A planetary science agency wants to map Mars for months from orbit. It needs a Mars orbiter spacecraft that rides up on a launcher, crosses to Mars, brakes into orbit, aims five instruments at the planet and sends their data home while it does so. The agency's own mission team is the integrator. It supplies the instruments (63 kg together), fits them, and loads nitrogen tetroxide, monomethylhydrazine and nitrogen at the launch site. It must be able to draw out any electronics bay with the tanks in place. No drive may move until the launch crew arms it.

This is a premium product: reliability and mass come before price. The maker is an aerospace machining and fabrication shop. It can build jigs and simple forms but no dies, and it stocks no beryllium, magnesium or cobalt alloys.

| Item | Target or limit |
|---|---|
| Volume | 2 craft a year |
| Mass, tanks empty | at most 600 kg |
| Velocity change from all burns | at least 1,450 m/s |
| Room above the separation plane, as launched | 2.8 m diameter, 3.1 m high |
| Launch adapter | clamp band on a 1,380 mm circle, 15° lip; eight 8 mm shear pins, evenly spaced at 649 mm radius |
| Room inside the adapter | 1,240 mm bore, 600 mm deep |
| Launch load, tanks full | 6 g lengthwise with 2 g sideways |
| Electrical power | 500 W; 30 V for drives |
| Instrument aim | 190° about the long axis, 60° across it, at 0.2°/s |
| Antenna gain toward Earth, 2.2 GHz | at least 24 dB |
| Electronics temperature | 5 to 40 °C |

## Design

**What the burns set**

I start with the propellant, because it sets the size of everything else. For an engine on these two liquids I take an exhaust speed of 2,730 m/s. A 600 kg craft then needs 600 × (e^(1450/2730) − 1) = 420 kg. I plan for 440 kg: 270 kg of oxidiser and 170 kg of fuel, or 187 and 194 litres. Two equal spheres of 762 mm hold them, since each bladder encloses 205 litres.

Stacked, the spheres would lift one tank's load by 762 mm and raise the sideways moment at launch. Side by side, they balance if the heavier liquid stands nearer the centre: 270 kg × 305 mm is close to 170 kg × 480 mm. I choose that.

Relief valves open at 20 bar. A 2.66 mm wall then carries 2.0 × 380 / (2 × 2.66) = 143 MPa, about half the yield of grade 2 titanium, and the ports' welds 165. Stainless 304 with the same margin needs 3.6 mm, so a shell weighs 51 kg instead of 22, and the pair would use up the mass limit. Without forging dies, the halves are spun and butt welded to a milled girth ring. Its four ears sit on a deck carried by fourteen welded aluminium struts of 25.4 × 3.2 mm. I estimate 80 MPa in the worst strut, still to be tested.

**Engine up, instruments down**

The tanks together measure 1,547 mm across, so they can't hang in the adapter's 1,240 mm bore. The instruments can. The engine therefore fires from the top, and a scan platform hangs below, locked within 1,190 mm.

Between them is the bus. The adapter has eight shear pins, so I put a post over each and get an octagon with eight bays. A square bus would need beams from its corners to the other pins. Full, the craft weighs 982 kg. Six g puts 7.2 kN on each post. Two g sideways, with all the mass taken at tank height, adds 6.8 kN. Over some 1,500 mm² of post, holes deducted, that is about 9 MPa. Posts are sawn from an extruded section, rings are laser-cut plate, and pocketed plates close the bays against shear.

**Fifteen minutes of fire**

At 0.49 kg/s the engine gives about 1,340 N and burns for 15 minutes in all. If the thrust misses the centre of mass by 10 mm, it turns the craft with 13 N m. Gas jets 3.3 m out would need 4 N against that, and some 5 kg of nitrogen. The two attitude bottles hold about 2.3 kg. So the engine swings in a gimbal, 9° each way, which moves the thrust line 115 mm at tank height. Each linear actuator gives 260 N on a 137 mm lever, or 35 N m. A thrust offset of 5 mm at the throat asks for 7.

The chamber is copper, with a thick wall round the throat and a film of fuel inside. A stainless neck with a 1 mm wall keeps its heat from the valve: 16.2 × 0.000179 / 0.023 = 0.13 W/K. Zirconia bushes do the same for the titanium mount.

The bell is spun, and its foot runs near 1,150 °C by my estimate. The best sheet in stock is 304, which scales away above some 900 °C and wouldn't last a long burn. So the bell and its ring are of nickel alloy 230, bought for them, which withstands oxidising gas up to about 1,150 °C in long service. The gas at the foot presses with some 0.02 MPa, which puts 0.02 × 41 / 0.76 = 1.1 MPa in the wall; at that heat the alloy yields above 30. The temperature itself has little to spare, so this stays the worst weakness here until a firing of full length has proved the bell.

**Aiming without losing Earth**

A 1,016 mm dish has a beam about 70 × 136 / 1016 = 9.4° wide. Turning the whole craft to aim a camera would throw Earth out of it, so the platform turns on two axes of its own. The craft holds still on the Sun and a star with twelve nitrogen jets at the panel tips, where their lever is longest. The dish has no drive: a spring moves it once, by 10°, when a pin is pulled.

Both platform axes use the same enclosed actuator: stepping motor, 100:1 strain wave reducer, and an 18-tooth pinion on a 108-tooth wheel. Its output is 0.12 × 100 × 6 × 0.6 = 43 N m. Bringing the instruments up to 0.25°/s in a tenth of a second takes less than 1 N m, so cable stiffness and bearing drag have ample reserve. There is no brake; whether friction and motor detent hold position in a burn has to be worked out. A stall at the drive's peak torque of 50 N m puts 385 N on the clock stop's 6 mm pin, at 130 mm radius, and 1,400 N on the cone stop's 10 mm pin, at a lever of 36 mm. Both pins' bending is still to be calculated. Pin pullers lock both axes for launch.

The dish is two spun skins on honeycomb, 9.2 mm thick in all. Fork arms, cheeks and bench are laser-cut plate. The dowel holes of each stack are reamed together, so the pieces of a stack are a marked set and don't interchange.

**Four panels that lean on each other**

Forty-eight modules of 40 V and 0.8 A give 1,536 W near Earth. On two panels of this width they would need wings 4.3 m long, too tall when folded. Four panels of 2,146 × 902 mm fold up 107°, until their tips latch to one another, which supports the outer ends at launch. Springs open them with 3.5 N m, falling to 1.3, against dampers that latch at the end. I estimate a panel at 14 kg, centred 1.2 m from its hinge. With the tanks nearly empty a burn gives 1,340 / 542 = 2.5 m/s², and tries to fold the panel with 42 N m. On the damper's 40 mm lever that is 1.05 kN. A sudden start can double it, past the 2 kN that the latch holds, so the damper needs a stronger latch. No switch reports that a panel is open; each latch must get one before release.

Mars sets the choice of cells. At its farthest from the Sun it is 1.67 times as far out as Earth, which leaves 1,536 / 1.67² = 551 W. Silicon on the same area would give half of that, 275 W, and panels grown to the height limit would add only 15%. So the cells are triple-junction gallium arsenide, though they cost more. A module catches 0.157 × 1,361 = 214 W of sunlight near Earth; its 32 W are 15% of that, and such cells turn over 25% into current. Each panel can now send 9.6 A, so four limiter strings on its back share what the craft doesn't draw.

**Heat, wires and getting back in**

Six bay plates radiate through polished louvres. A bimetal coil on each axle turns its pair of blades from shut to open between 13 and 27 °C, without power. Cloth and multilayer film wrap the tanks.

Two ring harnesses link the bays, each lead with a loop long enough to draw its bay out. Platform wires run down the hollow clock shaft. Panel wires and gas lines cross at the hinge line, where folding doesn't stretch them; gas crosses in hoses, and so do the propellants at the gimbal. The 30 V supply passes through an arming plug, so motors, jets and engine valve are dead until the crew screws it on. Pin pullers and pyrotechnic valves don't depend on that supply, and the umbilical sockets alone would arm them at separation. Their common firing line therefore passes through a second plug beside the first, which the crew screws on last; the mark that tells them apart isn't in the model yet.

Most electronics, battery, valves, gas vessels, bearings, dampers and pin pullers are bought qualified. Two craft a year suit laser cutting, folding, milling, turning, spinning and welding in jigs.

Assembly starts with the lower ring, posts and feet, then the clock bearing and upper ring, then the platform. Bays slide in from outside and are plugged up through the open top. The blanket's skirt goes on next; the propulsion module comes down into it whole and is screwed from below. The rest of the blanket, antennas and panels follow. The outriggers' braces stand above the booms, so a bay slides out beneath them.

**Against the brief**

- Volume: met in method, with jigs and forms here; only the posts' section needs a die, at the extruder's. Price: not costed.
- Empty mass: met, 542 kg.
- Velocity change: met by the propellant, which gives 2,730 × ln(982/542) = 1,620 m/s. That the bell lasts the burns is to be tested.
- Launch room: met, 2.54 m across the dish side and 2.80 m high.
- Adapter: met. The feet carry the lip and reamed pin holes; the platform reaches about 510 mm below the plane, with 25 mm clear all round.
- Launch load: to be tested. I expect the full tanks' first mode near 20 Hz, which is low. I have yet to ask for the launcher's lowest allowed frequency; below it, the deck's struts must be stiffer.
- Power: not shown. With Mars at its farthest from the Sun the panels give 551 W, less ageing and losses in diodes and regulators, which I must add up; the modules may have to give more. In shadow the 620 Wh battery gives 500 W for 1.2 hours if drained flat, and 51 W would take over 12 hours to refill it, so I need the orbit's shadow times from the agency. The 30 V supply is met.
- Aim: met, 215° and 69° at 0.25°/s.
- Gain: about 24.8 dB on the beam's axis at 55% efficiency, to be tested. Beyond 2.4° off axis it drops under 24. Earth's path over the mapping months must show whether two dish positions suffice or a drive is needed.
- Temperature: to be tested.
- Months in orbit: not shown. I must budget the jets' use of nitrogen against the 2.3 kg aboard.
- Bay access: met; a shelf or the horn comes off first at three bays.
- Arming: met. One plug holds back motors, jets and engine valve, the other the pin pullers and pyrotechnic valves, which also wait until the umbilical sockets part at separation.

**What I do next**

Besides the open points above, three tests hold up the release:

1. Fire the engine for the full 15 minutes, and measure the heat at the bell's foot.
2. Shake the craft with its tanks loaded, and measure the struts' stress and the first mode.
3. Measure the dish's gain, and the bays' temperatures in vacuum.

design.py (build123d, millimetres) builds the pieces and their assembly, and ends with product, the parts list, where each made piece names the folder of its shop programs. Its other words: bodies: what moves as one, the first standing still; joins: how the copies of a body hold; joints: a tree, each at 0 in the pose drawn; stops: copies that meet at the end of a range; loops: pins that close a linkage; couples: gears, screws, belts and cables; springs: their two ends; cables: drawn only; order: each copy with the way it comes from, and how far; show: about six seconds of the product at work; stands: false if it is held, hung or bolted down; yearly: how many are made in a year; spec: the ratings, loads, sizes and flows of such a product; drives: what moves each axis; tools: tool points with their payload; balances: it walks, flies, swims or balances; tolerances: datums, sizes and fits that matter, by piece. Part 1 of 6:

FILE: design.py
import math
from contextlib import contextmanager
from functools import cache
from itertools import combinations

from build123d import *

# Heights count from the top face of the bus; azimuths from +x.

# ---------------------------------------------------------------- bus
BUS_TOP = 985
APOTHEM, BUS_DEPTH = 640, 457
RING_T, RING_INSIDE = 9.53, 580
GUSSET_FROM, GUSSET_W = 520, 144
FINGER_FROM, FINGER_W = 428, 24  # they carry the upper harness
BAY_H, BAY_MID = BUS_DEPTH - 2 * RING_T, -BUS_DEPTH / 2
CORNERS = [22.5 + 45 * k for k in range(8)]
SEAT = 634  # centre line to the posts' faces
WING_W, WING_T, POST_WEB, POST_BOSS = 52, 7, 4, 14
POST_SCREWS = [(668, 0), (630, 0), (572, 0)]  # the inner one lies under a foot of the propulsion module
PLATE_W, PLATE_H, PLATE_T, PLATE_POCKET = 456, 436, 6.35, 3.5
PLATE_SCREWS = [(x, y) for x in (-219, 219) for y in (-190, 0, 190)]
CLEAT_L, CLEAT_W, CLEAT_T, CLEAT_BUTTONS, CLEAT_SCREWS = 300, 19, 12.7, (-138, -108, 108, 138), [(-123, 0), (123, 0)]
SHOE_W, SHOE_H, SHOE_FROM, SHOE_HEEL, SHOE_TO, SHOE_LIP, BAND_ANGLE = 48, 18, 600, 676, 690, 9, 15  # for a V-band on a 1380 mm circle
SHEAR_PIN_R, HOIST_R, UMBILICAL_R, UMBILICAL_D = 649, 611, 543, 26
ADAPTER_BORE, SHOE_RELIEF = 1240, 3  # the soles lie outside it; the locked platform stays within 1190
UMBILICAL_CORNERS, UMBILICAL_SCREWS = (67.5, 247.5), [(0, -20), (0, 20)]  # no instrument of the locked platform hangs under these
ARMING_AT, ARMING_HOLE, ARMING_FACE, ARMING_THREAD, ARMING_NOSE = [(0, 612), (-70, 612)], 20, 14, 18, 12  # drives, firing line: on the upper ring, outside the blanket
SLOT_PITCH, UNIT_W, UNIT_DEPTH, UNIT_SCREW_X = 104, 350, 150, 160
SLOTS = [SLOT_PITCH * (1.5 - k) for k in range(4)]
PORT_X, PORT_Y, PORT_W = 100, 210, 32  # two cable notches in a bay plate's upper edge
CHASSIS_H, CHASSIS_WALL, CHASSIS_FLOOR, CHASSIS_BOSS = 25.4, 4, 4, 8
BOARD_L, BOARD_W, BOARD_T, BOARD_Y = 180, 100, 1.6, -78
BOARD_HOLES = [(x, y) for x in (-84, 84) for y in (-44, 44)]
BOARD_PLUGS = [(-58, -40), (-20, -40), (40, -40)]  # along the edge that faces the harness
POWER_PLUGS = [(-62, -38), (-31, -40), (3, -40), (37, -40), (66, -40)]
BATTERY_PEGS = [(-8.02, -3), (8.02, -3)]  # of its latching header, Molex Mega-Fit 2 x 2
BOARDS = {"Drive board": BOARD_PLUGS, "Power board": POWER_PLUGS}
BOARD_RESTS = [(-54, -47), (-12, -47), (48, -47)]  # they take the push on the plugs
HARNESS_R, HARNESS_D, LOOP_R = 440, 40, 360
FLOOR_APOTHEM, FLOOR_T = 600, 1

# ---------------------------------------------------------------- louvres
BLADES, BLADE_PITCH, BLADE_W, BLADE_T, BLADE_Z = 11, 36, 34, 0.76, 24
BLADE_ROWS = [BLADE_PITCH * (k - BLADES // 2) for k in range(BLADES)]
BLADE_GAP, BLADE_PIVOT, PIVOT_HOLE, BUSH_FLANGE = 30, 2.6, 5, 0.75
RAIL_X, RAIL_L, RAIL_H, RAIL_FOOT, RAIL_T = 195, 410, 32, 18, 0.91
RAIL_SCREW_X, RAIL_SCREW_Y = 206, 170
WALL_X, WALL_SCREW_X, SPINE_T, SPINE_LEG, SPINE_BLANKET_T = 12, 23, 0.76, 5, 3
SPOOL_D, SPOOL_L, SPOOL_FLAT = 4.8, 54, 1.7
SPIRAL_R, SPIRAL_W, SPIRAL_T, SPIRAL_PITCH, SPIRAL_TURNS = 9.1, 8, 0.15, 0.5, 11
BLADE_SWING, STOP_PIN_D, STOP_PIN_L, STOP_PIN_X = 90, 2, 24, 7  # one end of a cross pin meets the spine at shut, the other at open

# ---------------------------------------------------------------- outriggers
WINGS = (45, 135, 225, 315)
HINGE_R, HINGE_Z, HINGE_Y, FOLD = 1108, 72, 245, 107  # folded, the panels lean in until their latches meet
SOLE_W, SOLE_SCREWS = 30, (168, 28, -208)
OUTRIGGER_FROM, OUTRIGGER_TO = SEAT + PLATE_T, 1060
BOOM_W, BOOM_H, STAY_H, TUBE_WALL, THIN_WALL = 19.05, 25.4, 38.1, 2.1, 1.2
BOOM_Z, STAY_FOOT_Z, STAY_HEAD_Z = -25, -395, -76
STAY_RISE = STAY_HEAD_Z - STAY_FOOT_Z
OUTRIGGER_L = OUTRIGGER_TO - OUTRIGGER_FROM
STAY_ANGLE = math.degrees(math.atan2(STAY_RISE, OUTRIGGER_L))
SUN_GATE_R, HORN_R, SUN_MAST_R = 770, 880, 965
SUN_GATE_AT, BRACKET_T = (835, -150), 4.76  # it looks past the blanket's waist
SLEEVE_D, SLEEVE_HOLE = 9.525, 9.6
BRACE_D, BRACE_FROM, BRACE_RUN, BRACE_SPAN = 15.875, 690, 320, 2 * HINGE_Y - BOOM_W
BRACE_Z, GATE_SPACER = BOOM_Z + BOOM_H, 10  # brace and gate bracket stand over the booms, so that a bay slides out under them
CLEVIS_W, CLEVIS_SLOT, CLEVIS_EAR, CLEVIS_DROP, HEEL = 23.6, 8.2, 13, 178, 14
TIE_D, TIE_AT, TIE_L = 19.05, (-31, -78), 2 * HINGE_Y - CLEVIS_W
LUG_T, LUG_L, LUG_TOE, LUG_SCREWS, CRANK = 6.35, 108, 25, [(x, y) for x in (38, 98) for y in (-36, -86)], (10, -56)
ANCHOR_ALONG, ANCHOR_DROP, ANCHOR_T = 400, 15, 9.53  # the dampers' lower pin, along and under the stay
STUD_D, STUD_COLLAR, STUD_JOURNAL, DAMPER_STROKE = 10, 11, 20, 100
HINGE_GUARD, HINGE_GUARD_W, HINGE_GUARD_T = [(1020, 0), (1056, 0), (1056, 100), (1012, 188)], 25, 1.52
PANEL_SPRING = dict(wire=2.5, outer=20, active_coils=66, free_length=197)  # 3.5 N m folded, 1.3 N m open

# ---------------------------------------------------------------- solar panels, measured from their hinge line
PANEL_L, PANEL_W, PANEL_ROOT, CELL_TOP = 2146, 902, 22, -6
CELL_MODULES, CELL_T, CELL_GAP = 12, 0.9, 3
SKIN_T, CORRUGATION_T, CORRUGATION_H = 0.46, 0.3, 9
CORRUGATION_PITCH, CORRUGATION_LAND = 59.5, 21
FILM_T = 0.1  # the dielectric under cells and links
SKIN_Z = CELL_TOP - CELL_T - FILM_T - SKIN_T
ZENERS, ZENER_PITCH, ZENER_H, ZENER_X, ZENER_Y = 6, 150, 16, (650, 1670), (135, -200)  # four strings on each panel's back, in two rows
SPAR_TOP, SPAR_ROOT, SPAR_TIP, SPAR_ROOT_Z, SPAR_TIP_Z = SKIN_Z - CORRUGATION_H, 31, 2215, -122, -92
SPAR_T, SPAR_FLANGE, SPAR_Y = 0.91, 18, HINGE_Y + LUG_T / 2
SPAR_SLOPE = math.degrees(math.atan2(SPAR_TIP_Z - SPAR_ROOT_Z, SPAR_TIP - SPAR_ROOT))
CAP_W, CAP_H, CAP_L = 19.05, 12.7, 2110
SPAR_HOLES = [190 + 150 * k for k in range(13)]
RIB_X, RIB_H, RIB_Z = (135, 1170), 50, -50
RIB_HOLES, TIP_X, TIP_T = [(x, 0) for x in (-200, -135, -70, 70, 135, 200)], 2176, 9.53
JET_SCREWS = [(-16, 0), (16, 0)]
LATCH_SCREWS, LATCH_TOP = [(TIP_X, RIB_Z + 14), (TIP_X, RIB_Z - 14)], (2230, 88)
LATCH_Y = HINGE_R + Vector(*LATCH_TOP).rotate(Axis.Z, FOLD).X  # folded, a latch lies as far out from the centre line as to the side of its panel
LATCH_REACH, LATCH_POST_T, LATCH_PIN, LATCH_STROKE, LATCH_EYE = LATCH_Y - SPAR_Y, 9.53, 6.35, 18, 9
LATCH_LEAN = math.degrees(math.atan2(LATCH_TOP[1], LATCH_TOP[0]))  # a latch's flanges point at the hinge line
LATCH_TILT = math.degrees(math.atan(-math.cos(math.radians(FOLD + LATCH_LEAN))))  # so tilted, a pin stands square to the ways in which both its panels open
LATCH_SLOT, LATCH_CHEEKS, LATCH_FORK_T, LATCH_FOOT = 11, (6, 8), 19.05, 10
SPAN = 6896

# ---------------------------------------------------------------- antennas
DISH_D, DISH_FOCUS, DISH_FLAT = 1016, 400, 62
DISH_SKIN, DISH_CORE, DISH_GLUE = 0.61, 7.94, 0.15
DISH_T = 2 * DISH_SKIN + DISH_CORE
DISH_VERTEX, DISH_TILT, DISH_HINGE = (0, -790, 204), 43, 40
DISH_SWING = 10  # to its second position
DISH_SCREWS = [(x, y) for x in (-26, 26) for y in (-28, 28)]
DISH_FLOOR = DISH_FLAT**2 / (4 * DISH_FOCUS)
FORK_SHEET, HUB_HALF, STAND_HALF = 3.04, 46, 49.6
STAND_Y, STAND_W, BRIDGE_T, BRIDGE_HALF = -642, 100, 19.05, 238
STAND_SCREWS = [(x, STAND_Y + y) for x in (-26, 26) for y in (-38, 38)]
STAND_WEB_T, STAND_WEB_ANGLE, STAND_WEB_ENDS, STAND_WEB_ROWS = 9.53, -53, (44, 174), (54, 109, 164)  # from the dish's hinge
BRIDGE_SCREWS = [(x, y) for x in (-226, -190, 190, 226) for y in (-603, -620)]
DISH_STOP, DISH_LOCK, DISH_ANCHOR = 35, 28, (-703, 60)
DISH_SPRING = dict(wire=2.5, outer=20, active_coils=21, free_length=82)  # 3 N m at its stop, against 0.9 in a burn
FEED_FEET, FEED_FOOT_R, FEED_FOOT_D, FEED_FOOT_TOP = (50, 170, 290), 220, 38.1, 44
FEED_STRUT_D, FEED_NODE_R, FEED_Z, FEED_RING_T, FEED_ARM_R = 12.7, 80, 345, 3.04, 140
FERRULE_D, FERRULE_WALL, FERRULE_L, FERRULE_SET = 15.875, 1.5, 20, 22
FEED_D, FEED_H, FEED_T = 140, 52, 1.21
DIPOLES, DIPOLE_Z, GUIDE_QUARTER = (70, 54), 34, 57  # either side of half a wave at 2.2 GHz; a quarter wave, free and in the mast
COAX_R, COAX_AZIMUTH = 327, 168
HORN_D, HORN_THROAT, HORN_L, HORN_T, HORN_TILT, HORN_Y = 260, 86, 250, 0.91, 13, -85
STRAP_W, STRAP_T, STRAP_KNEE = 44, 3.04, 222
MAST_D, MAST_L, MAST_CONE, MAST_CONE_T, MAST_FOOT = 101.6, 1400, 40, 0.91, -62  # behind the blanket
SHELF_T, SHELF_BEND, SHELF_LOW, SHELF_HIGH, SHELF_DEPTH, MAST_AT, SHELF_PORT = 4.76, 7.2, -20, 192, 135, (-90, 72), (10, 72)
TRACKER_AT, TRACKER_SCREWS = (100, 10), [(x, y) for x in (-40, 40) for y in (30, 90)]
TRACKER_TURN = -10  # on Canopus, it puts the dish at Earth's clock angle of 280 degrees
SUN_MAST_D, SUN_MAST_L, SUN_KEY = 19.05, 310, 6.5  # a dowel at each end sets the sensor to the pitch and yaw axes
LACINGS, LACING_PITCH, LACING_T, SUN_LEAD_X = 6, 38, 0.8, -13

# ---------------------------------------------------------------- propulsion module, under the blanket
TANK_D, TANK_WALL, TANK_MOUTH = 762, 2.66, 210  # at the relief valves' 20 bar: 143 MPa in the wall, 165 at the ports' welds
TANK_X = (-305, 480)  # oxidiser, fuel: the heavier stands nearer the centre line
GIRTH_T, GIRTH_H, GIRTH_RIM, GIRTH_FILLET = 12.7, 36, 387.5, 6.35  # full, at 6 g and 2 g sideways: 145 MPa in the ring, 110 at its welds
EAR_ANGLES, EAR_R, EAR_HALF, EAR_SCREWS = (60, 120, 240, 300), 420, 64, [(406, -52), (406, 52)]
PORT_D, PORT_FACE, PORT_H, PORT_BORE, PORT_SCREW_R, COVER_T, COVER_BOSS = 128, 383, 11, 80, 57, 6, 20
SKIRT_ROOT, SKIRT_ROOT_T = (68, 377.5), 7  # where a port's tapered skirt begins
PRESSURANT_D, PRESSURANT_WALL, PRESSURANT_AT = 366, 6.35, (88, 255, 110)
BOTTLE_D, BOTTLE_WALL, BOTTLE_X, BOTTLE_Z = 230, 3.42, 250, 143
VESSEL_FLANGE_D, VESSEL_FLANGE_T, VESSEL_NECK, VESSEL_SCREW_R, VESSEL_OUTLET = 64, 14, 36, 24, 10
WAIST_Z, DECK_T, DECK_OPENING = 440, 12.7, 390
FOOT_R, FOOT_L, FOOT_W, FOOT_T, FOOT_SCREWS, DRIVER_WAY = 570, 136, 56, 19.05, [(0, -30), (0, 30)], 14
STRUT_D, LOWER_WALL = 25.4, 3.2
LOWER_RISE = WAIST_Z - DECK_T - FOOT_T
LOWER_RUNS = {"Short strut": 130, "Ear strut": 180, "Side strut": 250, "Middle strut": 310, "Long strut": 435}
# On the rear side: piece, corner, offset along the foot, heading. Each ends under a tank's ear, and takes 80 MPa at most at 6 g and 2 g sideways.
LOWER_STRUTS = [("Side strut", 22.5, 36, 31), ("Long strut", 67.5, -42, 342), ("Ear strut", 67.5, 0, 288), ("Middle strut", 67.5, 44, 217),
                ("Ear strut", 112.5, -34, 293), ("Middle strut", 112.5, 10, 210), ("Short strut", 157.5, 0, 92)]
SILL_Y, SILL_L, SILL_W, SILL_T, SILL_SCREWS = 430, 730, 46, 6.35, [(x, 0) for x in (-260, -110, 110, 260)]
THRUST_Z, THRUST_T, THRUST_L, THRUST_W, THRUST_HOLE = 1130, 6.35, 430, 400, 130
UPPER_RISE, UPPER_LEAN = THRUST_Z - WAIST_Z - SILL_T, 260
UPPER_STRUTS = {"Outer strut": (330, 180), "Inner strut": (30, 125)}  # x at the sill and at the thrust plate
VALVE_PANEL_SCREWS = [(-80, 0), (80, 0)]
VALVE_PANELS = {"Oxidiser valves": (-250, -498), "Fuel valves": (330, -498), "Gas valves": (88, 498)}
RELIEF_AT, RELIEF_SCREWS, VENT_Z, VENT_TIP = [(-868, -100), (868, -200)], [(0, -26), (0, 26)], 462, 972
SERVICE_AT = [(x, 555) for x in (-330, -250, -170, 260, 340)]  # oxidiser, its vent, pressurant, the fuel's vent, fuel
CHARGE_AT = [(-150, 612), (150, 612)]  # attitude gas, on the upper ring
SERVICE_SCREWS, SERVICE_Z, SERVICE_H, SERVICE_NOSE = [(-20, 0), (20, 0)], 22, 34, 20

# ---------------------------------------------------------------- blanket: a faceted shell, rounded over these corners
BLANKET_T, LINER_T, BLANKET_ROUND, SHIELD_Z = 2, 2, 40, 1218
WAIST = [(885, 210), (600, 550), (-535, 550), (-885, 120)]
SHOULDER_Z, SHOULDER = 1116, [(410, -305), (620, -120), (620, 170), (410, 400)]
CROWN_Z, CROWN_R = 1184, 275
SKIRT = [(225, 548, -30), (-225, 548, -30), (-635, 200, 0), (580, 235, 15), (790, 220, 65), (615, 500, 65), (871, 180, 175)]
SHIELD_D, SHIELD_HOLE, SHIELD_T, SHIELD_POST_R = 610, 310, 0.61, 190
SEAM_ENDS, SEAM_W, SEAM_T, SEAM_DROP = (-250, 305), 16, 1, 166  # down the front from the shoulder
BOW_D, BOW_Y, BOW_FROM, BOW_TO, BOW_R = 9.525, 95, 150, 645, 40

# ---------------------------------------------------------------- engine and gimbal, measured from the throat
GIMBAL_Z, GIMBAL_SWING = 1175, 9
NOZZLE_FOOT, NOZZLE_MIDDLE, NOZZLE_EXIT, NOZZLE_LIP, NOZZLE_T = (41, 60), (76, 205), (88, 320), 120, 0.76
COLLAR_D, COLLAR_Z, COLLAR_T = 305, 85, 0.61
CHAMBER_D, CHAMBER_BORE, THROAT_D, CHAMBER_L, CHAMBER_END, CHAMBER_SCREW_R = 76, 56, 34, 88, 50, 48  # L* is 0.27 m
JACKET_D, JACKET_TO, NOZZLE_PILOT, NOZZLE_RING_T, C_RING_D, C_RING_H = 108, 45, 78, 10, 84, 1.9
NECK_WALL, NECK_L, NECK_LAP, NECK_FLANGE, NECK_SPIGOT = 1, 23, 8, 8, 60  # 0.13 W/K: the valve stays near 100 C after a burn
NECK_ROOM = 0.7  # between the neck's end and the injector's flange, so that the screws clamp the lever at any thickness of its plate
INSULATOR_D, INSULATOR_L, INSULATOR_SEAT = 12, 12, 8  # 0.1 W/K in all: the mount stays under 150 C
INJECTOR_D, INJECTOR_T, INJECTOR_NOSE, INJECTOR_SCREW_R, VALVE_D, VALVE_FLANGE, INLET_X = 80, 14, 16.5, 35, 54, 6, 12
MANIFOLDS, MANIFOLD_D = [(0, 0), (22, 0)], (20, 6)  # oxidiser, fuel
DOUBLETS, ORIFICE_TILT, ORIFICE_D = 24, (20, -35), (0.8, 0.55)  # oxidiser, fuel: 0.30 and 0.12 kg/s
JET_GROOVE_R, JET_GROOVE_D, JET_GROOVE_DEPTH, FILM_BEVEL_R = 12, 12.7, 1.7, 24.5  # the faces on which the jets' drills start
FILM_JETS, FILM_R, FILM_TILT, FILM_D = 16, 26, 25, 0.55  # 0.07 kg/s of fuel, which takes up 87 kW as it boils off the wall
GALLERY_D, GALLERY = 34, (7, 13)
MOUNT_D, MOUNT_BORE, MOUNT_T, MOUNT_FLAT = 124, 82, 20, 70
GIMBAL_RING_D, GIMBAL_RING_BORE, GIMBAL_RING_T, GIMBAL_FLAT = 180, 148, 25.4, 88
PILLOW_T, PILLOW_SCREW_Y, PILLOW_H = 15, 14, GIMBAL_Z - THRUST_Z - THRUST_T
LEVER_R, LEVER_T, BALL_W, BALL_SHIM = 62, 9.53, 12, 2
BALL_SHIM_D = 10.5  # no wider than the ball's flat, so that the rod end's eye tilts past it
SHOULDER_THREAD, SHOULDER_TAP = 11, 13  # the M6 of an ISO 7379 screw, and a blind hole for it
LEVER_Z = -CHAMBER_L - NECK_L - NECK_FLANGE - LEVER_T
VALVE_Z = LEVER_Z - INJECTOR_T
ACTUATOR_Z = LEVER_Z - BALL_SHIM - BALL_W / 2

# ---------------------------------------------------------------- gimbal actuator, measured from its tail ball
RAM_L, RAM_STROKE, RAM_LEAD = 265, (-20.5, 23.5), 2  # the stroke ends just past 9 degrees on both axes at once
ROD_END, ROD_NOSE, ROD_END_L, ROD_END_NECK, JAM_NUT = 24, 27, 42, 17, 4  # from the eye to cap, to rod, and to the ends of an ISO 12240-4 K thread
RAM_D, RAM_NOSE_D, RAM_FROM, RAM_STEP, RAM_TO, RAM_SCREW_R = 56, 40, 44, 84, 211, 25
RAM_MOTOR_D, RAM_MOTOR_Z, RAM_BEARING_Z, RAM_NUT_Z, RAM_KEY_Z, RAM_BUSH_Z = 44, 56, 80, 123, 152, 183
RAM_ROD_D, RAM_BUSH_D, RAM_SCREW_END, KEYWAY_W = 22, 32, 194, 4.1
RAM_CLIP_D, RAM_CLIP_GROOVE = 23, (RAM_BEARING_Z - 1.1, RAM_BEARING_Z)  # DIN 472 22
RAM_SEAL_D, RAM_SEAL_GROOVE = 25.2, (RAM_TO - 5.7, RAM_TO - 3)  # O-ring 22 x 2
SENSOR_X, SENSOR_D, SENSOR_ENDS, CORE_L = 32, 12.7, (90, 210), 60  # the stroke sensor lies beside the housing
SADDLE_T, SADDLES, SENSOR_ARM_T = 6.35, (105, 190), 4.76

# ---------------------------------------------------------------- scan platform
CLOCK_AZIMUTH, CLOCK_RANGE = 225, (-110, 105)
CONE_Z, CONE_DIP, CONE_RANGE = -810, 6, (0, 69)
HUB_TOP, HUB_T, HUB_R = -324, 6.35, 145
BEAM_CORNERS, BEAM_T, BEAM_FROM, BEAM_TO, BEAM_END_H = CORNERS[::2], 12.7, 58, 562, 40
BEAM_RING_SCREWS, BEAM_HUB_SCREWS, REGULATOR_X = [(532, 0), (552, 0)], [(70, 0), (94, 0), (118, 0)], 182
HUB_TIE_R, HUB_TIE_REACH, HUB_TIE_W, TRACK_LEAD = 62, 130, 44, (49, 247.5)
AXIS_D, AXIS_BORE, AXIS_SHOULDER, AXIS_SEAT, AXIS_SEAT_W, AXIS_SCREW_R, AXIS_PILOT = 40, 22, 46, 62, 12, 15.5, 4  # 6908 bearings
CLOCK_HOUSING_L, CLOCK_HOUSING_D, CLOCK_HOUSING_FLANGE, CLOCK_SCREW_R, CLOCK_NECK, CLOCK_FLANGE = 138, 76, 12, 45, 20, 10
MODULE, WHEEL_TEETH, PINION_TEETH, BACKLASH, WHEEL_HUB, WHEEL_FACE = 1.5, 108, 18, 0.1, 8, 10
CENTRES = MODULE * (WHEEL_TEETH + PINION_TEETH) / 2
SHIM_T, LOCK_R, LOCK_ANGLE, LOCK_PIN, LOCK_STROKE = 0.5, 62, 120, 8, 18  # a pin locks the cone wheel for launch
CLOCK_LOCK_R, LOCK_BUSH_D, LOCK_BUSH_SEAT, LOCK_BUSH_H = 240, 19, 12, 13  # another locks the clock axis, far out on the hood's frame
LOCK_NOTCH = (12, 20)  # half sizes of the way through the idle arm for the cone lock's barrel and keys
CLOCK_DRIVE_ANGLE, CONE_DRIVE_ANGLE, REDUCTION = 67.5, 30, 100
FORK_T, FORK_GAP, FORK_HALF, FORK_SCREW_X, FORK_DOWEL_X = 15.88, 24, 38, 18, 30
WEB_T, WEB_ROWS = 4.76, (160, 205, 250, 285)
FORK_OUT = FORK_GAP + FORK_T
FORK_TOP = HUB_TOP - CLOCK_HOUSING_L - CLOCK_NECK - CLOCK_FLANGE
CONE_NECK, CHEEK_T, CHEEK_SCREWS = 10, 9.53, (-88, -55, -22, 18)
CHEEK_Y = (-FORK_OUT - WHEEL_HUB - WHEEL_FACE - CHEEK_T / 2, FORK_OUT + CONE_NECK + CHEEK_T / 2)
BENCH_X, BENCH_T, BENCH_ENDS, BENCH_LOW, BENCH_HIGH = -200, 15.88, (-490, 408), -100, 70
INSTRUMENTS = {"Interferometer": (-400, -25), "Narrow camera": (-182, -20), "Wide camera": (172, 5), "Spectrometer": (341, -10)}
INSTRUMENT_SCREWS = [(x, y) for x in (-45, 45) for y in (-50, 50)]
BARREL_D, BARREL_T, BARREL_FROM, BARREL_TO = 216, 0.91, -10, 396
COVER_X, COVER_Y, COVER_LOW, COVER_HIGH, COVER_DEPTH, FOIL_T = 165, (76, 408), -112, 92, 300, 0.46
SHADE_W, SHADE_LOW, SHADE_HIGH, SHADE_T, SHADE_FOOT, SHADE_SCREWS = 168, -158, 123, 1.52, 80, [(92, -60), (92, 40)]
SHADE_SWEEP = 20  # swept back, it passes the launch adapter's bore
RADIOMETER_X, RADIOMETER_SCREWS = 20, [(-40, 5), (40, 5)]
RADIOMETER_AXIS, RADIOMETER_EYES = (60, 110), [(-15, 29), (15, 29)]  # they look over the Sun shade
GUARD_D, GUARD_R, GUARD_AT, GUARD_REACH, GUARD_RISE = 9.525, 20, (-70, -10), 175, 185
HOOD_APOTHEM, HOOD_TURN, HOOD_T, HOOD_DROPS = 430, -8, 0.76, (205, 172, 205, 135, 85, 85, 85, 100)
HOOD_FRAME_T, HOOD_ARM_W = 6.35, 16
CLOCK_STOP_R, CLOCK_STOP_SEAT, CLOCK_STOP_ARMS, CLOCK_STOP_LOBE = 130, 5.98, (22.5, 157.5), 28  # pins in two arms of the hood's frame meet one in the hub tie
CONE_STOP_R, CONE_STOP_PIN, CONE_STOP_SEAT, CONE_OVERRUN = 50, 10, 9.98, 3  # a pin in the idle arm meets the cheek's nose at one end, and its upper edge at the other
CHEEK_R, CHEEK_NOSE_R, CHEEK_NOSE_W = 30, 56, 16

# ---------------------------------------------------------------- scan actuator, measured from its flange face
DRIVE_D, DRIVE_FLANGE_D, DRIVE_PILOT_D, DRIVE_L, DRIVE_SCREW_R, DRIVE_CAP_SCREW_R = 64, 84, 40, 92, 36, 29
DRIVE_BEARING_Z, DRIVE_POT_Z, FLEXSPLINE_Z, SPLINE_Z, DRIVE_MOTOR_Z, ROTOR_BEARING_Z = -10, -21, -27, -50.5, -74, -94
SPLINE_W, SPLINE_SCREW_R, FLEXSPLINE_SCREW_R = 6, 22, 8.5
POT_LEAD, POT_LEAD_Z, FLEXSPLINE_BORE, FLEXSPLINE_FLOOR = 3.4, -17, 8, 2
PINION_FROM, PINION_FACE, PINION_PIN_Z, PINION_TO = HUB_T + WHEEL_HUB - 1, 12, 31, 36

PITCH = {3: 0.5, 4: 0.7, 5: 0.8, 6: 1, 8: 1.25}
CLEARANCE = {3: 3.4, 4: 4.5, 5: 5.5, 6: 6.6}
LEAD_IN, SUNK_HEAD = 0.5, 13.6
EDGE_BREAK = 0.3  # on cut edges; a piece that is too thin or too large for the chamfer mill is deburred at the bench
NIP, SMALL_NIP, SWIVEL_SEAT = 0.02, 0.01, 15.97  # N7 seats: how far under a ball bearing's outer ring, and the size for a GE8
K5_ON_8, M5_OVER_10 = 0.006, 0.01  # how far a shaft lies over an inner ring's bore


# ================================================================ features
CUT, KEEP = Mode.SUBTRACT, Mode.INTERSECT
ON_BASE = (Align.CENTER, Align.CENTER, Align.MIN)
CENTRE = [(0, 0)]


def polar(radius, angle):
    return radius * math.cos(math.radians(angle)), radius * math.sin(math.radians(angle))


def circle_of(radius, count, start=0):
    return [polar(radius, start + 360 * k / count) for k in range(count)]


def swung(points, *angles):
    """The points turned about the origin by each of the angles."""
    return [tuple(Vector(*p).rotate(Axis.Z, a))[:2] for a in angles for p in points]


def shifted(points, x, y):
    return [(px + x, py + y) for px, py in points]


def both_sides(points):
    return [*points, *[(x, -y, *z) for x, y, *z in points[::-1]]]


def top(z):
    return Plane.XY.offset(z)


def underside(z):
    """Looks down."""
    return Plane((0, 0, z), x_dir=(1, 0, 0), z_dir=(0, 0, -1))


def facing(origin, normal):
    """A side face; its y points up."""
    return Plane(origin, x_dir=Vector(0, 0, 1).cross(Vector(normal)), z_dir=normal)


def block(xs, ys, zs, mode=Mode.ADD):
    with Locations((sum(xs) / 2, sum(ys) / 2, sum(zs) / 2)):
        Box(abs(xs[1] - xs[0]), abs(ys[1] - ys[0]), abs(zs[1] - zs[0]), mode=mode)


def boss(d, z0, z1, at=CENTRE, on=Plane.XY, mode=Mode.ADD):
    with Locations(on), Locations(*[(x, y, min(z0, z1)) for x, y in at]):
        Cylinder(d / 2, abs(z1 - z0), align=ON_BASE, mode=mode)


def drill(on, at, d, depth):
    boss(d, -depth, 0, at, on, CUT)


def blind(on, at, d, depth):
    """A hole that ends in the drill's point."""
    drill(on, at, d, depth)
    with Locations(on), Locations(*[(x, y, -depth - 0.3 * d) for x, y in at]):
        Cone(0, d / 2, 0.3 * d, align=ON_BASE, mode=CUT)


def tap(on, at, size, depth):
    """A blind thread over its deeper core hole."""
    drill(on, at, size, depth)
    blind(on, at, size - PITCH[size], depth + 3 * PITCH[size])


def countersink(on, at, d, mouth):
    depth = (mouth - d) / 2
    with Locations(on), Locations(*[(x, y, -depth) for x, y in at]):
        Cone(d / 2, mouth / 2, depth, align=ON_BASE, mode=CUT)


def seat(on, at, d, depth):
    """A bore with a lead-in."""
    drill(on, at, d, depth)
    countersink(on, at, d, d + 2 * LEAD_IN)


def steps(z, *lands):
    """Corners of a stepped outline from z on, from (diameter, z at its end) pairs."""
    corners = []
    for d, end in lands:
        corners += [(d / 2, z), (d / 2, end)]
        z = end
    return corners


def turned(outside, inside=None, ease=LEAD_IN, sharp=()):
    """Revolves the section between two rising outlines of (radius, z); square outer corners are chamfered, but for those at a radius in sharp."""
    corners = outside + (inside or [(0, outside[0][1]), (0, outside[-1][1])])[::-1]
    outline = []
    for a, b, c in zip(corners[-1:] + corners, corners, corners[1:] + corners[:1]):
        before, after = Vector(*b) - Vector(*a), Vector(*c) - Vector(*b)
        square = before.normalized().cross(after.normalized()).Z > 0.999
        if ease and square and b[0] > 0 and b[0] not in sharp and min(before.length, after.length) >= 2.4 * ease:
            outline += [Vector(*b) - before.normalized() * ease, Vector(*b) + after.normalized() * ease]
        else:
            outline.append(b)
    with BuildSketch(Plane.XZ) as section:
        Polygon(*outline, align=None)
    revolve(section.sketch, Axis.Z)


def outline(corners, radius=0, mode=Mode.ADD):
    """Adds a polygon with rounded corners to the sketch."""
    with BuildSketch(mode=Mode.PRIVATE) as shape:
        area = sum(a[0] * b[1] - b[0] * a[1] for a, b in zip(corners, corners[1:] + corners[:1]))
        Polygon(*(corners if area > 0 else corners[::-1]), align=None)
        if radius:
            fillet(shape.vertices(), radius)
    add(shape.sketch, mode=mode)


def discs(at, d, mode=CUT):
    with Locations(*at):
        Circle(d / 2, mode=mode)


def arcs_and_lines(path, on=Plane.XY):
    """A sketch through corners (one point each) and arcs (three points each), with straight lines between them."""
    edges = []
    for this, then in zip(path, path[1:] + path[:1]):
        edges += [Edge.make_three_point_arc(*this)] if len(this) == 3 else []
        edges += [Edge.make_line(this[-1], then[0])]
    face = Face(Wire(edges))
    with BuildSketch(on, mode=Mode.PRIVATE) as sketch:
        add(face if face.normal_at().Z > 0 else -face)
    return sketch.sketch


def folded(line, t, radius, on=Plane.XZ):
    """The section of a bent sheet: it lies left of the line, with this inside radius at each corner."""
    points = [Vector(*p) for p in line]
    ways = [(b - a).normalized() for a, b in zip(points, points[1:])]
    lefts = [Vector(-w.Y, w.X) for w in ways]
    near, far = [(points[0],)], [(points[0] + lefts[0] * t,)]
    for p, w0, w1, n0, n1 in zip(points[1:], ways, ways[1:], lefts, lefts[1:]):
        reach = radius + t if w0.cross(w1).Z > 0 else -radius
        centre = p + (n0 + n1) * reach / (1 + n0.dot(n1))
        for side, r in ((near, reach), (far, reach - t)):
            side.append(tuple(centre - n * r for n in (n0, (n0 + n1).normalized(), n1)))
    path = near + [(points[-1],), (points[-1] + lefts[-1] * t,)] + [arc[::-1] for arc in far[::-1]]
    return arcs_and_lines(path, on)


def flange(a, b, t, radius, angle, shape):
    """Bends a flange from the edge a-b of a sheet that lies left of it, from z = 0 to t; a positive angle bends up.
    shape: its length, or its corners (along from a, out) from b round to a. Gives its plane: x along, -y out."""
    way = Vector(*b) - Vector(*a)
    edge = Plane((*a, 0), x_dir=way, z_dir=(0, 0, 1))
    pivot = t + radius if angle > 0 else -radius
    with BuildSketch(Plane(edge.origin, x_dir=way, z_dir=-edge.y_dir)) as root:
        Rectangle(way.length, t, align=Align.MIN)
    revolve(root.sketch, Axis((*a, pivot), -way if angle > 0 else way), abs(angle))
    plane = Plane(edge.location * Pos(0, 0, pivot) * Rot(-angle, 0, 0) * Pos(0, 0, -pivot))
    corners = shape if isinstance(shape, list) else [(way.length, shape), (0, shape)]
    with BuildSketch(plane) as leaf:
        outline([(0, 0), (way.length, 0), *[(x, -out) for x, out in corners]])
    extrude(leaf.sketch, t, dir=plane.z_dir)
    return plane


def lean(run, rise):
    return math.degrees(math.atan2(run, rise))


def mitred(size, wall, run, rise):
    """A tube, round (d) or box (h, w), from z = 0 to z = rise and leaning toward +x by run; built upright, both ends cut parallel."""
    angle, length = lean(run, rise), math.hypot(run, rise)
    with BuildPart() as tube:
        with BuildSketch(top(-60)):
            if isinstance(size, tuple):
                Rectangle(*size)
                Rectangle(size[0] - 2 * wall, size[1] - 2 * wall, mode=CUT)
            else:
                Circle(size / 2)
                Circle(size / 2 - wall, mode=CUT)
        extrude(amount=length + 120)
        normal = Vector(0, 0, 1).rotate(Axis.Y, -angle)
        split(bisect_by=Plane((0, 0, 0), z_dir=normal), keep=Keep.TOP)
        split(bisect_by=Plane((0, 0, length), z_dir=normal), keep=Keep.BOTTOM)
    return tube.part


def sleeve(d, bore, z0, z1, ease=0.0):
    with BuildPart() as part:
        turned(steps(z0, (d, z1)), steps(z0, (bore, z1)) if bore else None, ease)
    return part.part


def bent_rod(d, line, radius):
    with BuildPart() as part:
        with BuildLine() as path:
            FilletPolyline(*line, radius=radius)
        with BuildSketch(Plane(line[0], z_dir=Vector(*line[1]) - Vector(*line[0]))):
            Circle(d / 2)
        sweep(path=path.line)
    return part.part


def teeth(count):
    """Involute spur teeth, 20 degrees, with the first tooth on +x."""
    pitch_r, pressure = MODULE * count / 2, math.radians(20)
    base, tip, root = pitch_r * math.cos(pressure), pitch_r + MODULE, pitch_r - 1.25 * MODULE
    involute = lambda a: math.tan(a) - a
    half = lambda r: math.degrees((math.pi * MODULE / 2 - BACKLASH) / (2 * pitch_r) + involute(pressure) - involute(math.acos(min(base / r, 1))))
    radii = (max(base, root), (max(base, root) + tip) / 2, tip)
    path = []
    for at in (360 * k / count for k in range(count)):
        flank = lambda side: [(polar(root, at + side * half(root)),)] * (root < base) + [[polar(r, at + side * half(r)) for r in radii]]
        path += flank(-1) + [part[::-1] for part in flank(1)[::-1]]
    return arcs_and_lines(path)


def pole(d, r):
    """Height of a sphere at this distance from its axis."""
    return math.sqrt(d * d / 4 - r * r)


def spun(line, t, radius):
    """A spun shell: the line is its outside, from the hole in the middle outward."""
    with BuildPart() as part:
        revolve(folded(line, t, radius), Axis.Z)
    return part.part


# ================================================================ bus
MODULE_SCREWS = swung(shifted(FOOT_SCREWS, FOOT_R, 0), *CORNERS)
CLEAT_R = SEAT - CLEAT_W / 2


def frame_ring(upper):
    with BuildPart() as ring:
        with BuildSketch():
            RegularPolygon(APOTHEM, 8, major_radius=False, rotation=22.5)
            RegularPolygon(RING_INSIDE, 8, major_radius=False, rotation=22.5, mode=CUT)
            with PolarLocations(GUSSET_FROM, 8, 22.5):
                Rectangle(112, GUSSET_W, align=(Align.MIN, Align.CENTER))
            discs(swung(POST_SCREWS, *CORNERS), CLEARANCE[6])
            if upper:
                with PolarLocations(FINGER_FROM, 8, 22.5):
                    Rectangle(GUSSET_FROM - FINGER_FROM + 1, FINGER_W, align=(Align.MIN, Align.CENTER))
                discs(MODULE_SCREWS, CLEARANCE[6])
                discs(BRIDGE_SCREWS, 6)
                discs([p for at in (*CHARGE_AT, *ARMING_AT) for p in shifted(SERVICE_SCREWS, *at)], 5)
                discs(CHARGE_AT, 10)
                discs(ARMING_AT, ARMING_HOLE)
            else:
                discs(swung(BEAM_RING_SCREWS, *BEAM_CORNERS) + swung([(CLEAT_R, x) for x, _ in CLEAT_SCREWS], *range(0, 360, 45)), CLEARANCE[5])
                discs(MODULE_SCREWS, DRIVER_WAY)
                discs(swung([(UMBILICAL_R, 0)], *UMBILICAL_CORNERS), UMBILICAL_D)
                discs(swung(shifted(UMBILICAL_SCREWS, UMBILICAL_R, 0), *UMBILICAL_CORNERS), 4)
        extrude(amount=RING_T)
        if upper:
            countersink(top(RING_T), swung(POST_SCREWS, *CORNERS), CLEARANCE[6], SUNK_HEAD)
        else:
            countersink(underside(0), swung(POST_SCREWS[2:], *CORNERS), CLEARANCE[6], SUNK_HEAD)
    return ring.part


def make_upper_ring():
    return frame_ring(upper=True)


def make_lower_ring():
    return frame_ring(upper=False)


POST_CORNER = SEAT / math.cos(math.radians(22.5))


def post_section():
    """Two wings at 135 degrees and a web with three screw bosses, about the outer corner."""
    along, inward = Vector(*polar(1, 112.5)), Vector(*polar(1, 202.5))
    tip, half, web = along * WING_W, POST_BOSS / 2, POST_WEB / 2
    root = inward * WING_T + along * ((half - inward.Y * WING_T) / along.Y)
    outer, middle, inner = (x - POST_CORNER for x, _ in POST_SCREWS)
    side = [tuple(p)[:2] for p in (tip, tip + inward * WING_T, root)]
    side += [(outer - 5, half), (outer - 10, web), (middle + 10, web), (middle + 5, half), (middle - 5, half), (middle - 10, web),
             (inner + 10, web), (inner + 5, half), (inner - 5, half), (inner - half, half - 2)]
    return [(0, 0), *side, *[(x, -y) for x, y in side[::-1]]]


def make_post():
    with BuildPart() as post:
        with BuildSketch():
            outline(post_section())
        extrude(amount=BAY_H / 2, both=True)
        for end in (top(BAY_H / 2), underside(-BAY_H / 2)):
            tap(end, [(x - POST_CORNER, y) for x, y in POST_SCREWS], 6, 18)
        for side in (-1, 1):
            wing = facing((0, 0, 0), polar(1, 22.5 * side))
            corner = SEAT * math.tan(math.radians(22.5))
            holes = [(x, y) for x, y in PLATE_SCREWS if x > 0] + [(HINGE_Y, y) for y in SOLE_SCREWS]
            drill(wing, [(side * (corner - x), y) for x, y in holes], 5, WING_T)
    return post.part


def shoe_section():
    """Radius, and height over the separation plane."""
    lip = SHOE_LIP - (SHOE_TO - SHOE_HEEL) * math.tan(math.radians(BAND_ANGLE))
    relief = [(SHOE_FROM, SHOE_RELIEF), (ADAPTER_BORE / 2 - SHOE_RELIEF, SHOE_RELIEF), (ADAPTER_BORE / 2, 0)]
    return [*relief, (SHOE_TO, 0), (SHOE_TO, lip), (SHOE_HEEL, SHOE_LIP), (SHOE_HEEL, SHOE_H), (SHOE_FROM, SHOE_H)]


def make_separation_foot():
    """The launch adapter's V-band grips its lip, and the adapter's 8 mm shear pin enters its sole; the M8 takes the handling fixture."""
    sole = Plane.XZ
    with BuildPart() as foot:
        with BuildSketch():
            outline(shoe_section())
        extrude(amount=SHOE_W / 2, both=True)
        drill(sole, POST_SCREWS[:2], CLEARANCE[6], SHOE_H)
        countersink(sole, POST_SCREWS[:2], CLEARANCE[6], SUNK_HEAD)
        seat(sole, [(SHEAR_PIN_R, 0)], 8.02, SHOE_H)
        drill(sole, [(HOIST_R, 0)], 8, SHOE_H)
    return foot.part


def make_ring_cleat():
    """Ties a bay plate's lower edge to the ring."""
    with BuildPart() as cleat:
        with BuildSketch():
            RectangleRounded(CLEAT_L, CLEAT_W, 2)
            discs(CLEAT_SCREWS, 5)
        extrude(amount=CLEAT_T)
        tap(facing((0, -CLEAT_W / 2, CLEAT_T / 2), (0, -1, 0)), [(x, 0) for x in CLEAT_BUTTONS], 4, 8)
    return cleat.part


UNIT_SCREWS = [(x, y) for x in (-UNIT_SCREW_X, UNIT_SCREW_X) for y in SLOTS]
RAIL_SCREWS = [(x, y) for x in (-RAIL_SCREW_X, RAIL_SCREW_X) for y in (-RAIL_SCREW_Y, RAIL_SCREW_Y)]
WALL_SCREWS = [(x, y) for x in (-WALL_SCREW_X, WALL_SCREW_X) for y in (-RAIL_SCREW_Y, RAIL_SCREW_Y)]
EDGE_SCREWS = [(x, (CLEAT_T - BAY_H) / 2) for x in CLEAT_BUTTONS]
SHELF_SCREWS = [(x, y) for x in (-RAIL_SCREW_X, RAIL_SCREW_X) for y in (0, RAIL_SCREW_Y)]


def make_bay_plate():
    """Shear plate and radiator of one bay; its units bear on the ribs."""
    rib, column = 16, 124
    with BuildPart() as plate:
        with BuildSketch():
            RectangleRounded(PLATE_W, PLATE_H, 4)
            discs(PLATE_SCREWS + UNIT_SCREWS, CLEARANCE[5])
            with Locations((-PORT_X, PLATE_H / 2), (PORT_X, PLATE_H / 2)):
                RectangleRounded(PORT_W, 4 * (PLATE_H / 2 - PORT_Y), 4, mode=CUT)
            discs(list({*RAIL_SCREWS, *WALL_SCREWS, *SHELF_SCREWS}), 4)
            discs(EDGE_SCREWS, CLEARANCE[4])
        extrude(amount=PLATE_T)
        with BuildSketch():  # pockets
            with GridLocations(column + 6, SLOT_PITCH, 3, 3):
                RectangleRounded(column, SLOT_PITCH - rib, 8)
            with GridLocations(2 * (column + 6), 362, 2, 2):
                RectangleRounded(column, 34, 8)
        extrude(amount=PLATE_POCKET, mode=CUT)
    return plate.part


def make_bay_shield():
    """Polished cover of the star tracker's bay"""
    half = RAIL_L / 2 - 8
    with BuildPart() as shield:
        with BuildSketch():
            Rectangle(2 * RAIL_SCREW_X + 14, 2 * half)
            discs(list({*RAIL_SCREWS, *SHELF_SCREWS}), CLEARANCE[4])
            discs(UNIT_SCREWS, 12)
        extrude(amount=RAIL_T)
        for side in (-1, 1):
            flange((side * RAIL_X, side * half), (-side * RAIL_X, side * half), RAIL_T, 1, 90, 10)
    return shield.part


def make_subchassis():
    """Tray for one circuit board"""
    x, pad = UNIT_W / 2 - CHASSIS_WALL, UNIT_SCREW_X - 12
    front, step, back = -CHASSIS_WALL, -22, CHASSIS_WALL - UNIT_DEPTH
    posts = [(px, py + BOARD_Y) for px, py in BOARD_HOLES]
    with BuildPart() as tray:
        block((-UNIT_W / 2, UNIT_W / 2), (-UNIT_DEPTH, 0), (0, CHASSIS_H))
        with BuildSketch(top(CHASSIS_FLOOR)):
            outline([(-x, back), (x, back), (x, step), (pad, step), (pad, front), (-pad, front), (-pad, step), (-x, step)], 7)
        extrude(amount=CHASSIS_H, mode=CUT)
        boss(7, CHASSIS_FLOOR, CHASSIS_BOSS, posts + shifted(BOARD_RESTS, 0, BOARD_Y))
        drill(top(CHASSIS_BOSS), posts, 3, CHASSIS_BOSS)
        tap(facing((0, 0, CHASSIS_H / 2), (0, 1, 0)), [(-UNIT_SCREW_X, 0), (UNIT_SCREW_X, 0)], 5, 12)
    return tray.part


def bare_board(pegs=()):
    with BuildPart() as board:
        with BuildSketch():
            Rectangle(BOARD_L, BOARD_W)
            discs(BOARD_HOLES, 3.2)
            for peg in pegs:
                discs([peg], 3)
        extrude(amount=BOARD_T)
    return board.part


def make_drive_board():
    """Four H-bridges."""
    return bare_board()


def make_power_board():
    """Blocking diodes of battery and panels, all of one 25 A type, the arming loop and the fused outlets"""
    return bare_board(shifted(BATTERY_PEGS, *POWER_PLUGS[0]))

def make_gap_filler():
    """Under the Power board's diodes: there is no air to cool them"""
    with BuildPart() as filler:
        block((-76, 14), (-26, 44), (CHASSIS_FLOOR, CHASSIS_BOSS))
    return filler.part


def floor_layer(t):
    with BuildPart() as blanket:
        with BuildSketch():
            RegularPolygon(FLOOR_APOTHEM, 8, major_radius=False, rotation=22.5)
            with PolarLocations(SHOE_FROM - 2, 8, 22.5):
                Rectangle(SHOE_W + 10, SHOE_W + 4, align=(Align.MIN, Align.CENTER), mode=CUT)
            Circle(CLOCK_HOUSING_D / 2 + 16, mode=CUT)
            discs(swung(BEAM_RING_SCREWS, *BEAM_CORNERS) + MODULE_SCREWS + [CLOCK_LOCK_AT, CLOCK_STOP_AT], DRIVER_WAY)
            discs(swung([(UMBILICAL_R, 0)], *UMBILICAL_CORNERS), UMBILICAL_D + 4)
        extrude(amount=t)
    return blanket.part


def make_floor_blanket():
    return floor_layer(FLOOR_T)


def make_floor_liner():
    return floor_layer(LINER_T)


# ================================================================ louvres
def make_louvre_rail():
    """Two carry the blades' outer pivots; two more, back to back, carry the spools and wall the spirals in."""
    with BuildPart() as rail:
        extrude(folded([(0, RAIL_H), (0, 0), (RAIL_FOOT, 0)], RAIL_T, 1), RAIL_L / 2, both=True)
        drill(top(RAIL_T), [(RAIL_SCREW_X - RAIL_X, y) for y in (-RAIL_SCREW_Y, RAIL_SCREW_Y)], CLEARANCE[4], RAIL_T)
        drill(Plane.YZ.offset(RAIL_T), [(y, BLADE_Z) for y in BLADE_ROWS], PIVOT_HOLE, RAIL_T)
    return rail.part


def make_louvre_blade():
    root, end, tip, half, pivot = BLADE_GAP / 2, RAIL_X - BUSH_FLANGE - 0.5, RAIL_X + 4, BLADE_W / 2, BLADE_PIVOT / 2
    with BuildPart() as blade:
        with BuildSketch():
            outline(both_sides([(root, -half), (end, -half), (end, -pivot), (tip, -pivot)]))
        extrude(amount=BLADE_T / 2, both=True)
    return blade.part


def make_louvre_spool():
    """Axle of a pair of blades, along z. They lie on its end flats; the middle flat keys the spiral, and the laminate keeps the blades' cold from it"""
    with BuildPart() as spool:
        boss(SPOOL_D, -SPOOL_L / 2, SPOOL_L / 2)
        block((SPOOL_FLAT, SPOOL_D), (-SPOOL_D, SPOOL_D), (-SPOOL_L, SPOOL_L), CUT)
        for side in (-1, 1):
            block((-BLADE_T / 2, SPOOL_D), (-SPOOL_D, SPOOL_D), (side * BLADE_GAP / 2, side * SPOOL_L), CUT)
        way = polar(1, 180 - BLADE_SWING / 2)
        boss(STOP_PIN_D - 0.03, -SPOOL_D, SPOOL_D, on=facing((0, 0, STOP_PIN_X), way), mode=CUT)
    return spool.part


def make_louvre_spine():
    """Roofs the spirals, holds their outer ends and stops the axles. Under its blanket they see only the bay plate, and take its temperature."""
    half, high = WALL_X + RAIL_T, BLADE_Z + SPIRAL_R
    with BuildPart() as spine:
        extrude(folded([(-half, high - SPINE_LEG), (-half, high), (half, high), (half, high - SPINE_LEG)], SPINE_T, 1), RAIL_L / 2, both=True)
    return spine.part


def make_spine_blanket():
    with BuildPart() as strip:
        Box(2 * (WALL_X + RAIL_T + SPINE_T), RAIL_L, SPINE_BLANKET_T, align=ON_BASE)
    return strip.part


# ================================================================ outriggers
def make_outrigger_sole():
    with BuildPart() as sole:
        with BuildSketch():
            RectangleRounded(SOLE_W, PLATE_H, 3)
            discs([(0, y) for y in SOLE_SCREWS], CLEARANCE[5])
        extrude(amount=PLATE_T)
    return sole.part


def make_outrigger_boom():
    holes = [(0, r - OUTRIGGER_FROM) for r in (SUN_GATE_R, HORN_R, SUN_MAST_R)]
    with BuildPart() as boom:
        add(mitred((BOOM_H, BOOM_W), TUBE_WALL, 0, OUTRIGGER_L))
        drill(Plane.YZ.offset(BOOM_H / 2), holes, CLEARANCE[5], TUBE_WALL)
        drill(Plane.YZ, holes, SLEEVE_HOLE, BOOM_H / 2)
        drill(Plane.YZ.offset(BOOM_H / 2), [(0, SUN_MAST_R + SUN_KEY - OUTRIGGER_FROM)], 3.02, TUBE_WALL)
    return boom.part


def make_hinge_guard():
    """Stands on one boom of the front right outrigger, and keeps the blanket's bulge from the hinge."""
    with BuildPart() as guard:
        extrude(folded(HINGE_GUARD, HINGE_GUARD_T, 2), HINGE_GUARD_W / 2, both=True)
    return guard.part


def make_crush_sleeve():
    """Lets a screw through a boom clamp solid metal"""
    return sleeve(SLEEVE_D, SLEEVE_D - 2 * TUBE_WALL, 0, BOOM_H - TUBE_WALL)


def make_outrigger_stay():
    with BuildPart() as stay:
        add(mitred((STAY_H, BOOM_W), TUBE_WALL, STAY_RISE, OUTRIGGER_L))
        drill(Plane.YZ.offset(STAY_H / 2), [(0, 120)], 3.4, TUBE_WALL)  # vent
    return stay.part


def strut(d, wall, run, rise):
    with BuildPart() as tube:
        add(mitred(d, wall, run, rise))
        drill(Plane.XZ.offset(d / 2), [(0, math.hypot(run, rise) / 2)], 3.4, d / 2)  # vent
    return tube.part


def make_outrigger_brace():
    return strut(BRACE_D, TUBE_WALL, BRACE_RUN, BRACE_SPAN)


def make_brace_riser():
    return mitred((BOOM_H, BOOM_W), TUBE_WALL, 0, BOOM_H)


def make_outrigger_tie():
    return strut(TIE_D, TUBE_WALL, 0, TIE_L)


def make_hinge_clevis():
    """About the hinge line. The two floors of its slot stop the panel, open and folded."""
    back = OUTRIGGER_TO - HINGE_R
    with BuildPart() as clevis:
        with BuildSketch():
            outline([(back, -CLEVIS_DROP), (-HEEL, -CLEVIS_DROP), (-HEEL, -34), polar(CLEVIS_EAR, -45), polar(CLEVIS_EAR, 135), (back, -35)])
            fillet(vertices().sort_by_distance((-HEEL, -34))[0], 10)
            Circle(CLEVIS_EAR)
            discs([(TIE_AT[0], TIE_AT[1] - 38), (TIE_AT[0], TIE_AT[1] - 72)], 22)
        extrude(amount=CLEVIS_W / 2, both=True)
        with BuildSketch():
            outline(swung([(-HEEL, -50), (40, -50), (40, 70), (-HEEL, 70)], FOLD))
            outline([(-HEEL, -CLEVIS_DROP), (30, -CLEVIS_DROP), (30, 30), (-HEEL, 30)])
        extrude(amount=CLEVIS_SLOT / 2, both=True, mode=CUT)
        seat(top(CLEVIS_W / 2), CENTRE, 8.02, CLEVIS_W / 2)
        drill(top(0), CENTRE, 6, CLEVIS_W / 2)
    return clevis.part


def make_anchor_lug():
    with BuildPart() as lug:
        with BuildSketch():
            outline([(-24, ANCHOR_DROP), polar(11, 210), polar(11, 330), (24, ANCHOR_DROP)])
            Circle(11)
            discs(CENTRE, CLEARANCE[6])
        extrude(amount=ANCHOR_T / 2, both=True)
    return lug.part


def make_damper_stud():
    end = STUD_COLLAR + STUD_JOURNAL
    with BuildPart() as stud:  # the groove takes a DIN 6799 8 clip
        turned(steps(0, (18, STUD_COLLAR), (STUD_D - 0.05, end), (8, end + 1.1), (STUD_D - 0.05, end + 3.5)), ease=0.4, sharp=(4,))
        tap(underside(0), CENTRE, 6, 12)
    return stud.part


def coil(sizes, length):
    return sleeve(sizes["outer"], sizes["outer"] - 2 * sizes["wire"], 0, length)


STAY_WAY = Vector(*polar(1, STAY_ANGLE))
ANCHOR = Vector(OUTRIGGER_FROM, STAY_FOOT_Z) + STAY_WAY * ANCHOR_ALONG + STAY_WAY.rotate(Axis.Z, -90) * (STAY_H / 2 + ANCHOR_DROP)
DAMPER = Vector(HINGE_R, HINGE_Z) + Vector(*CRANK) - ANCHOR
PANEL_SPRING_L = DAMPER.length - STUD_D
DAMPER_TRAVEL = round((DAMPER - Vector(*CRANK) + Vector(*CRANK).rotate(Axis.Z, FOLD)).length - DAMPER.length, 1)


def make_panel_spring():
    return coil(PANEL_SPRING, PANEL_SPRING_L)


# ================================================================ solar panels
def panel_sheet(t):
    with BuildPart() as sheet:
        with BuildSketch():
            RectangleRounded(PANEL_L, PANEL_W, 3)
        extrude(amount=t)
    return sheet.part


def make_panel_skin():
    """The film covers its front; the corrugation covers its back, and radiates its heat from a white coat."""
    return panel_sheet(SKIN_T)


def make_panel_film():
    return panel_sheet(FILM_T)
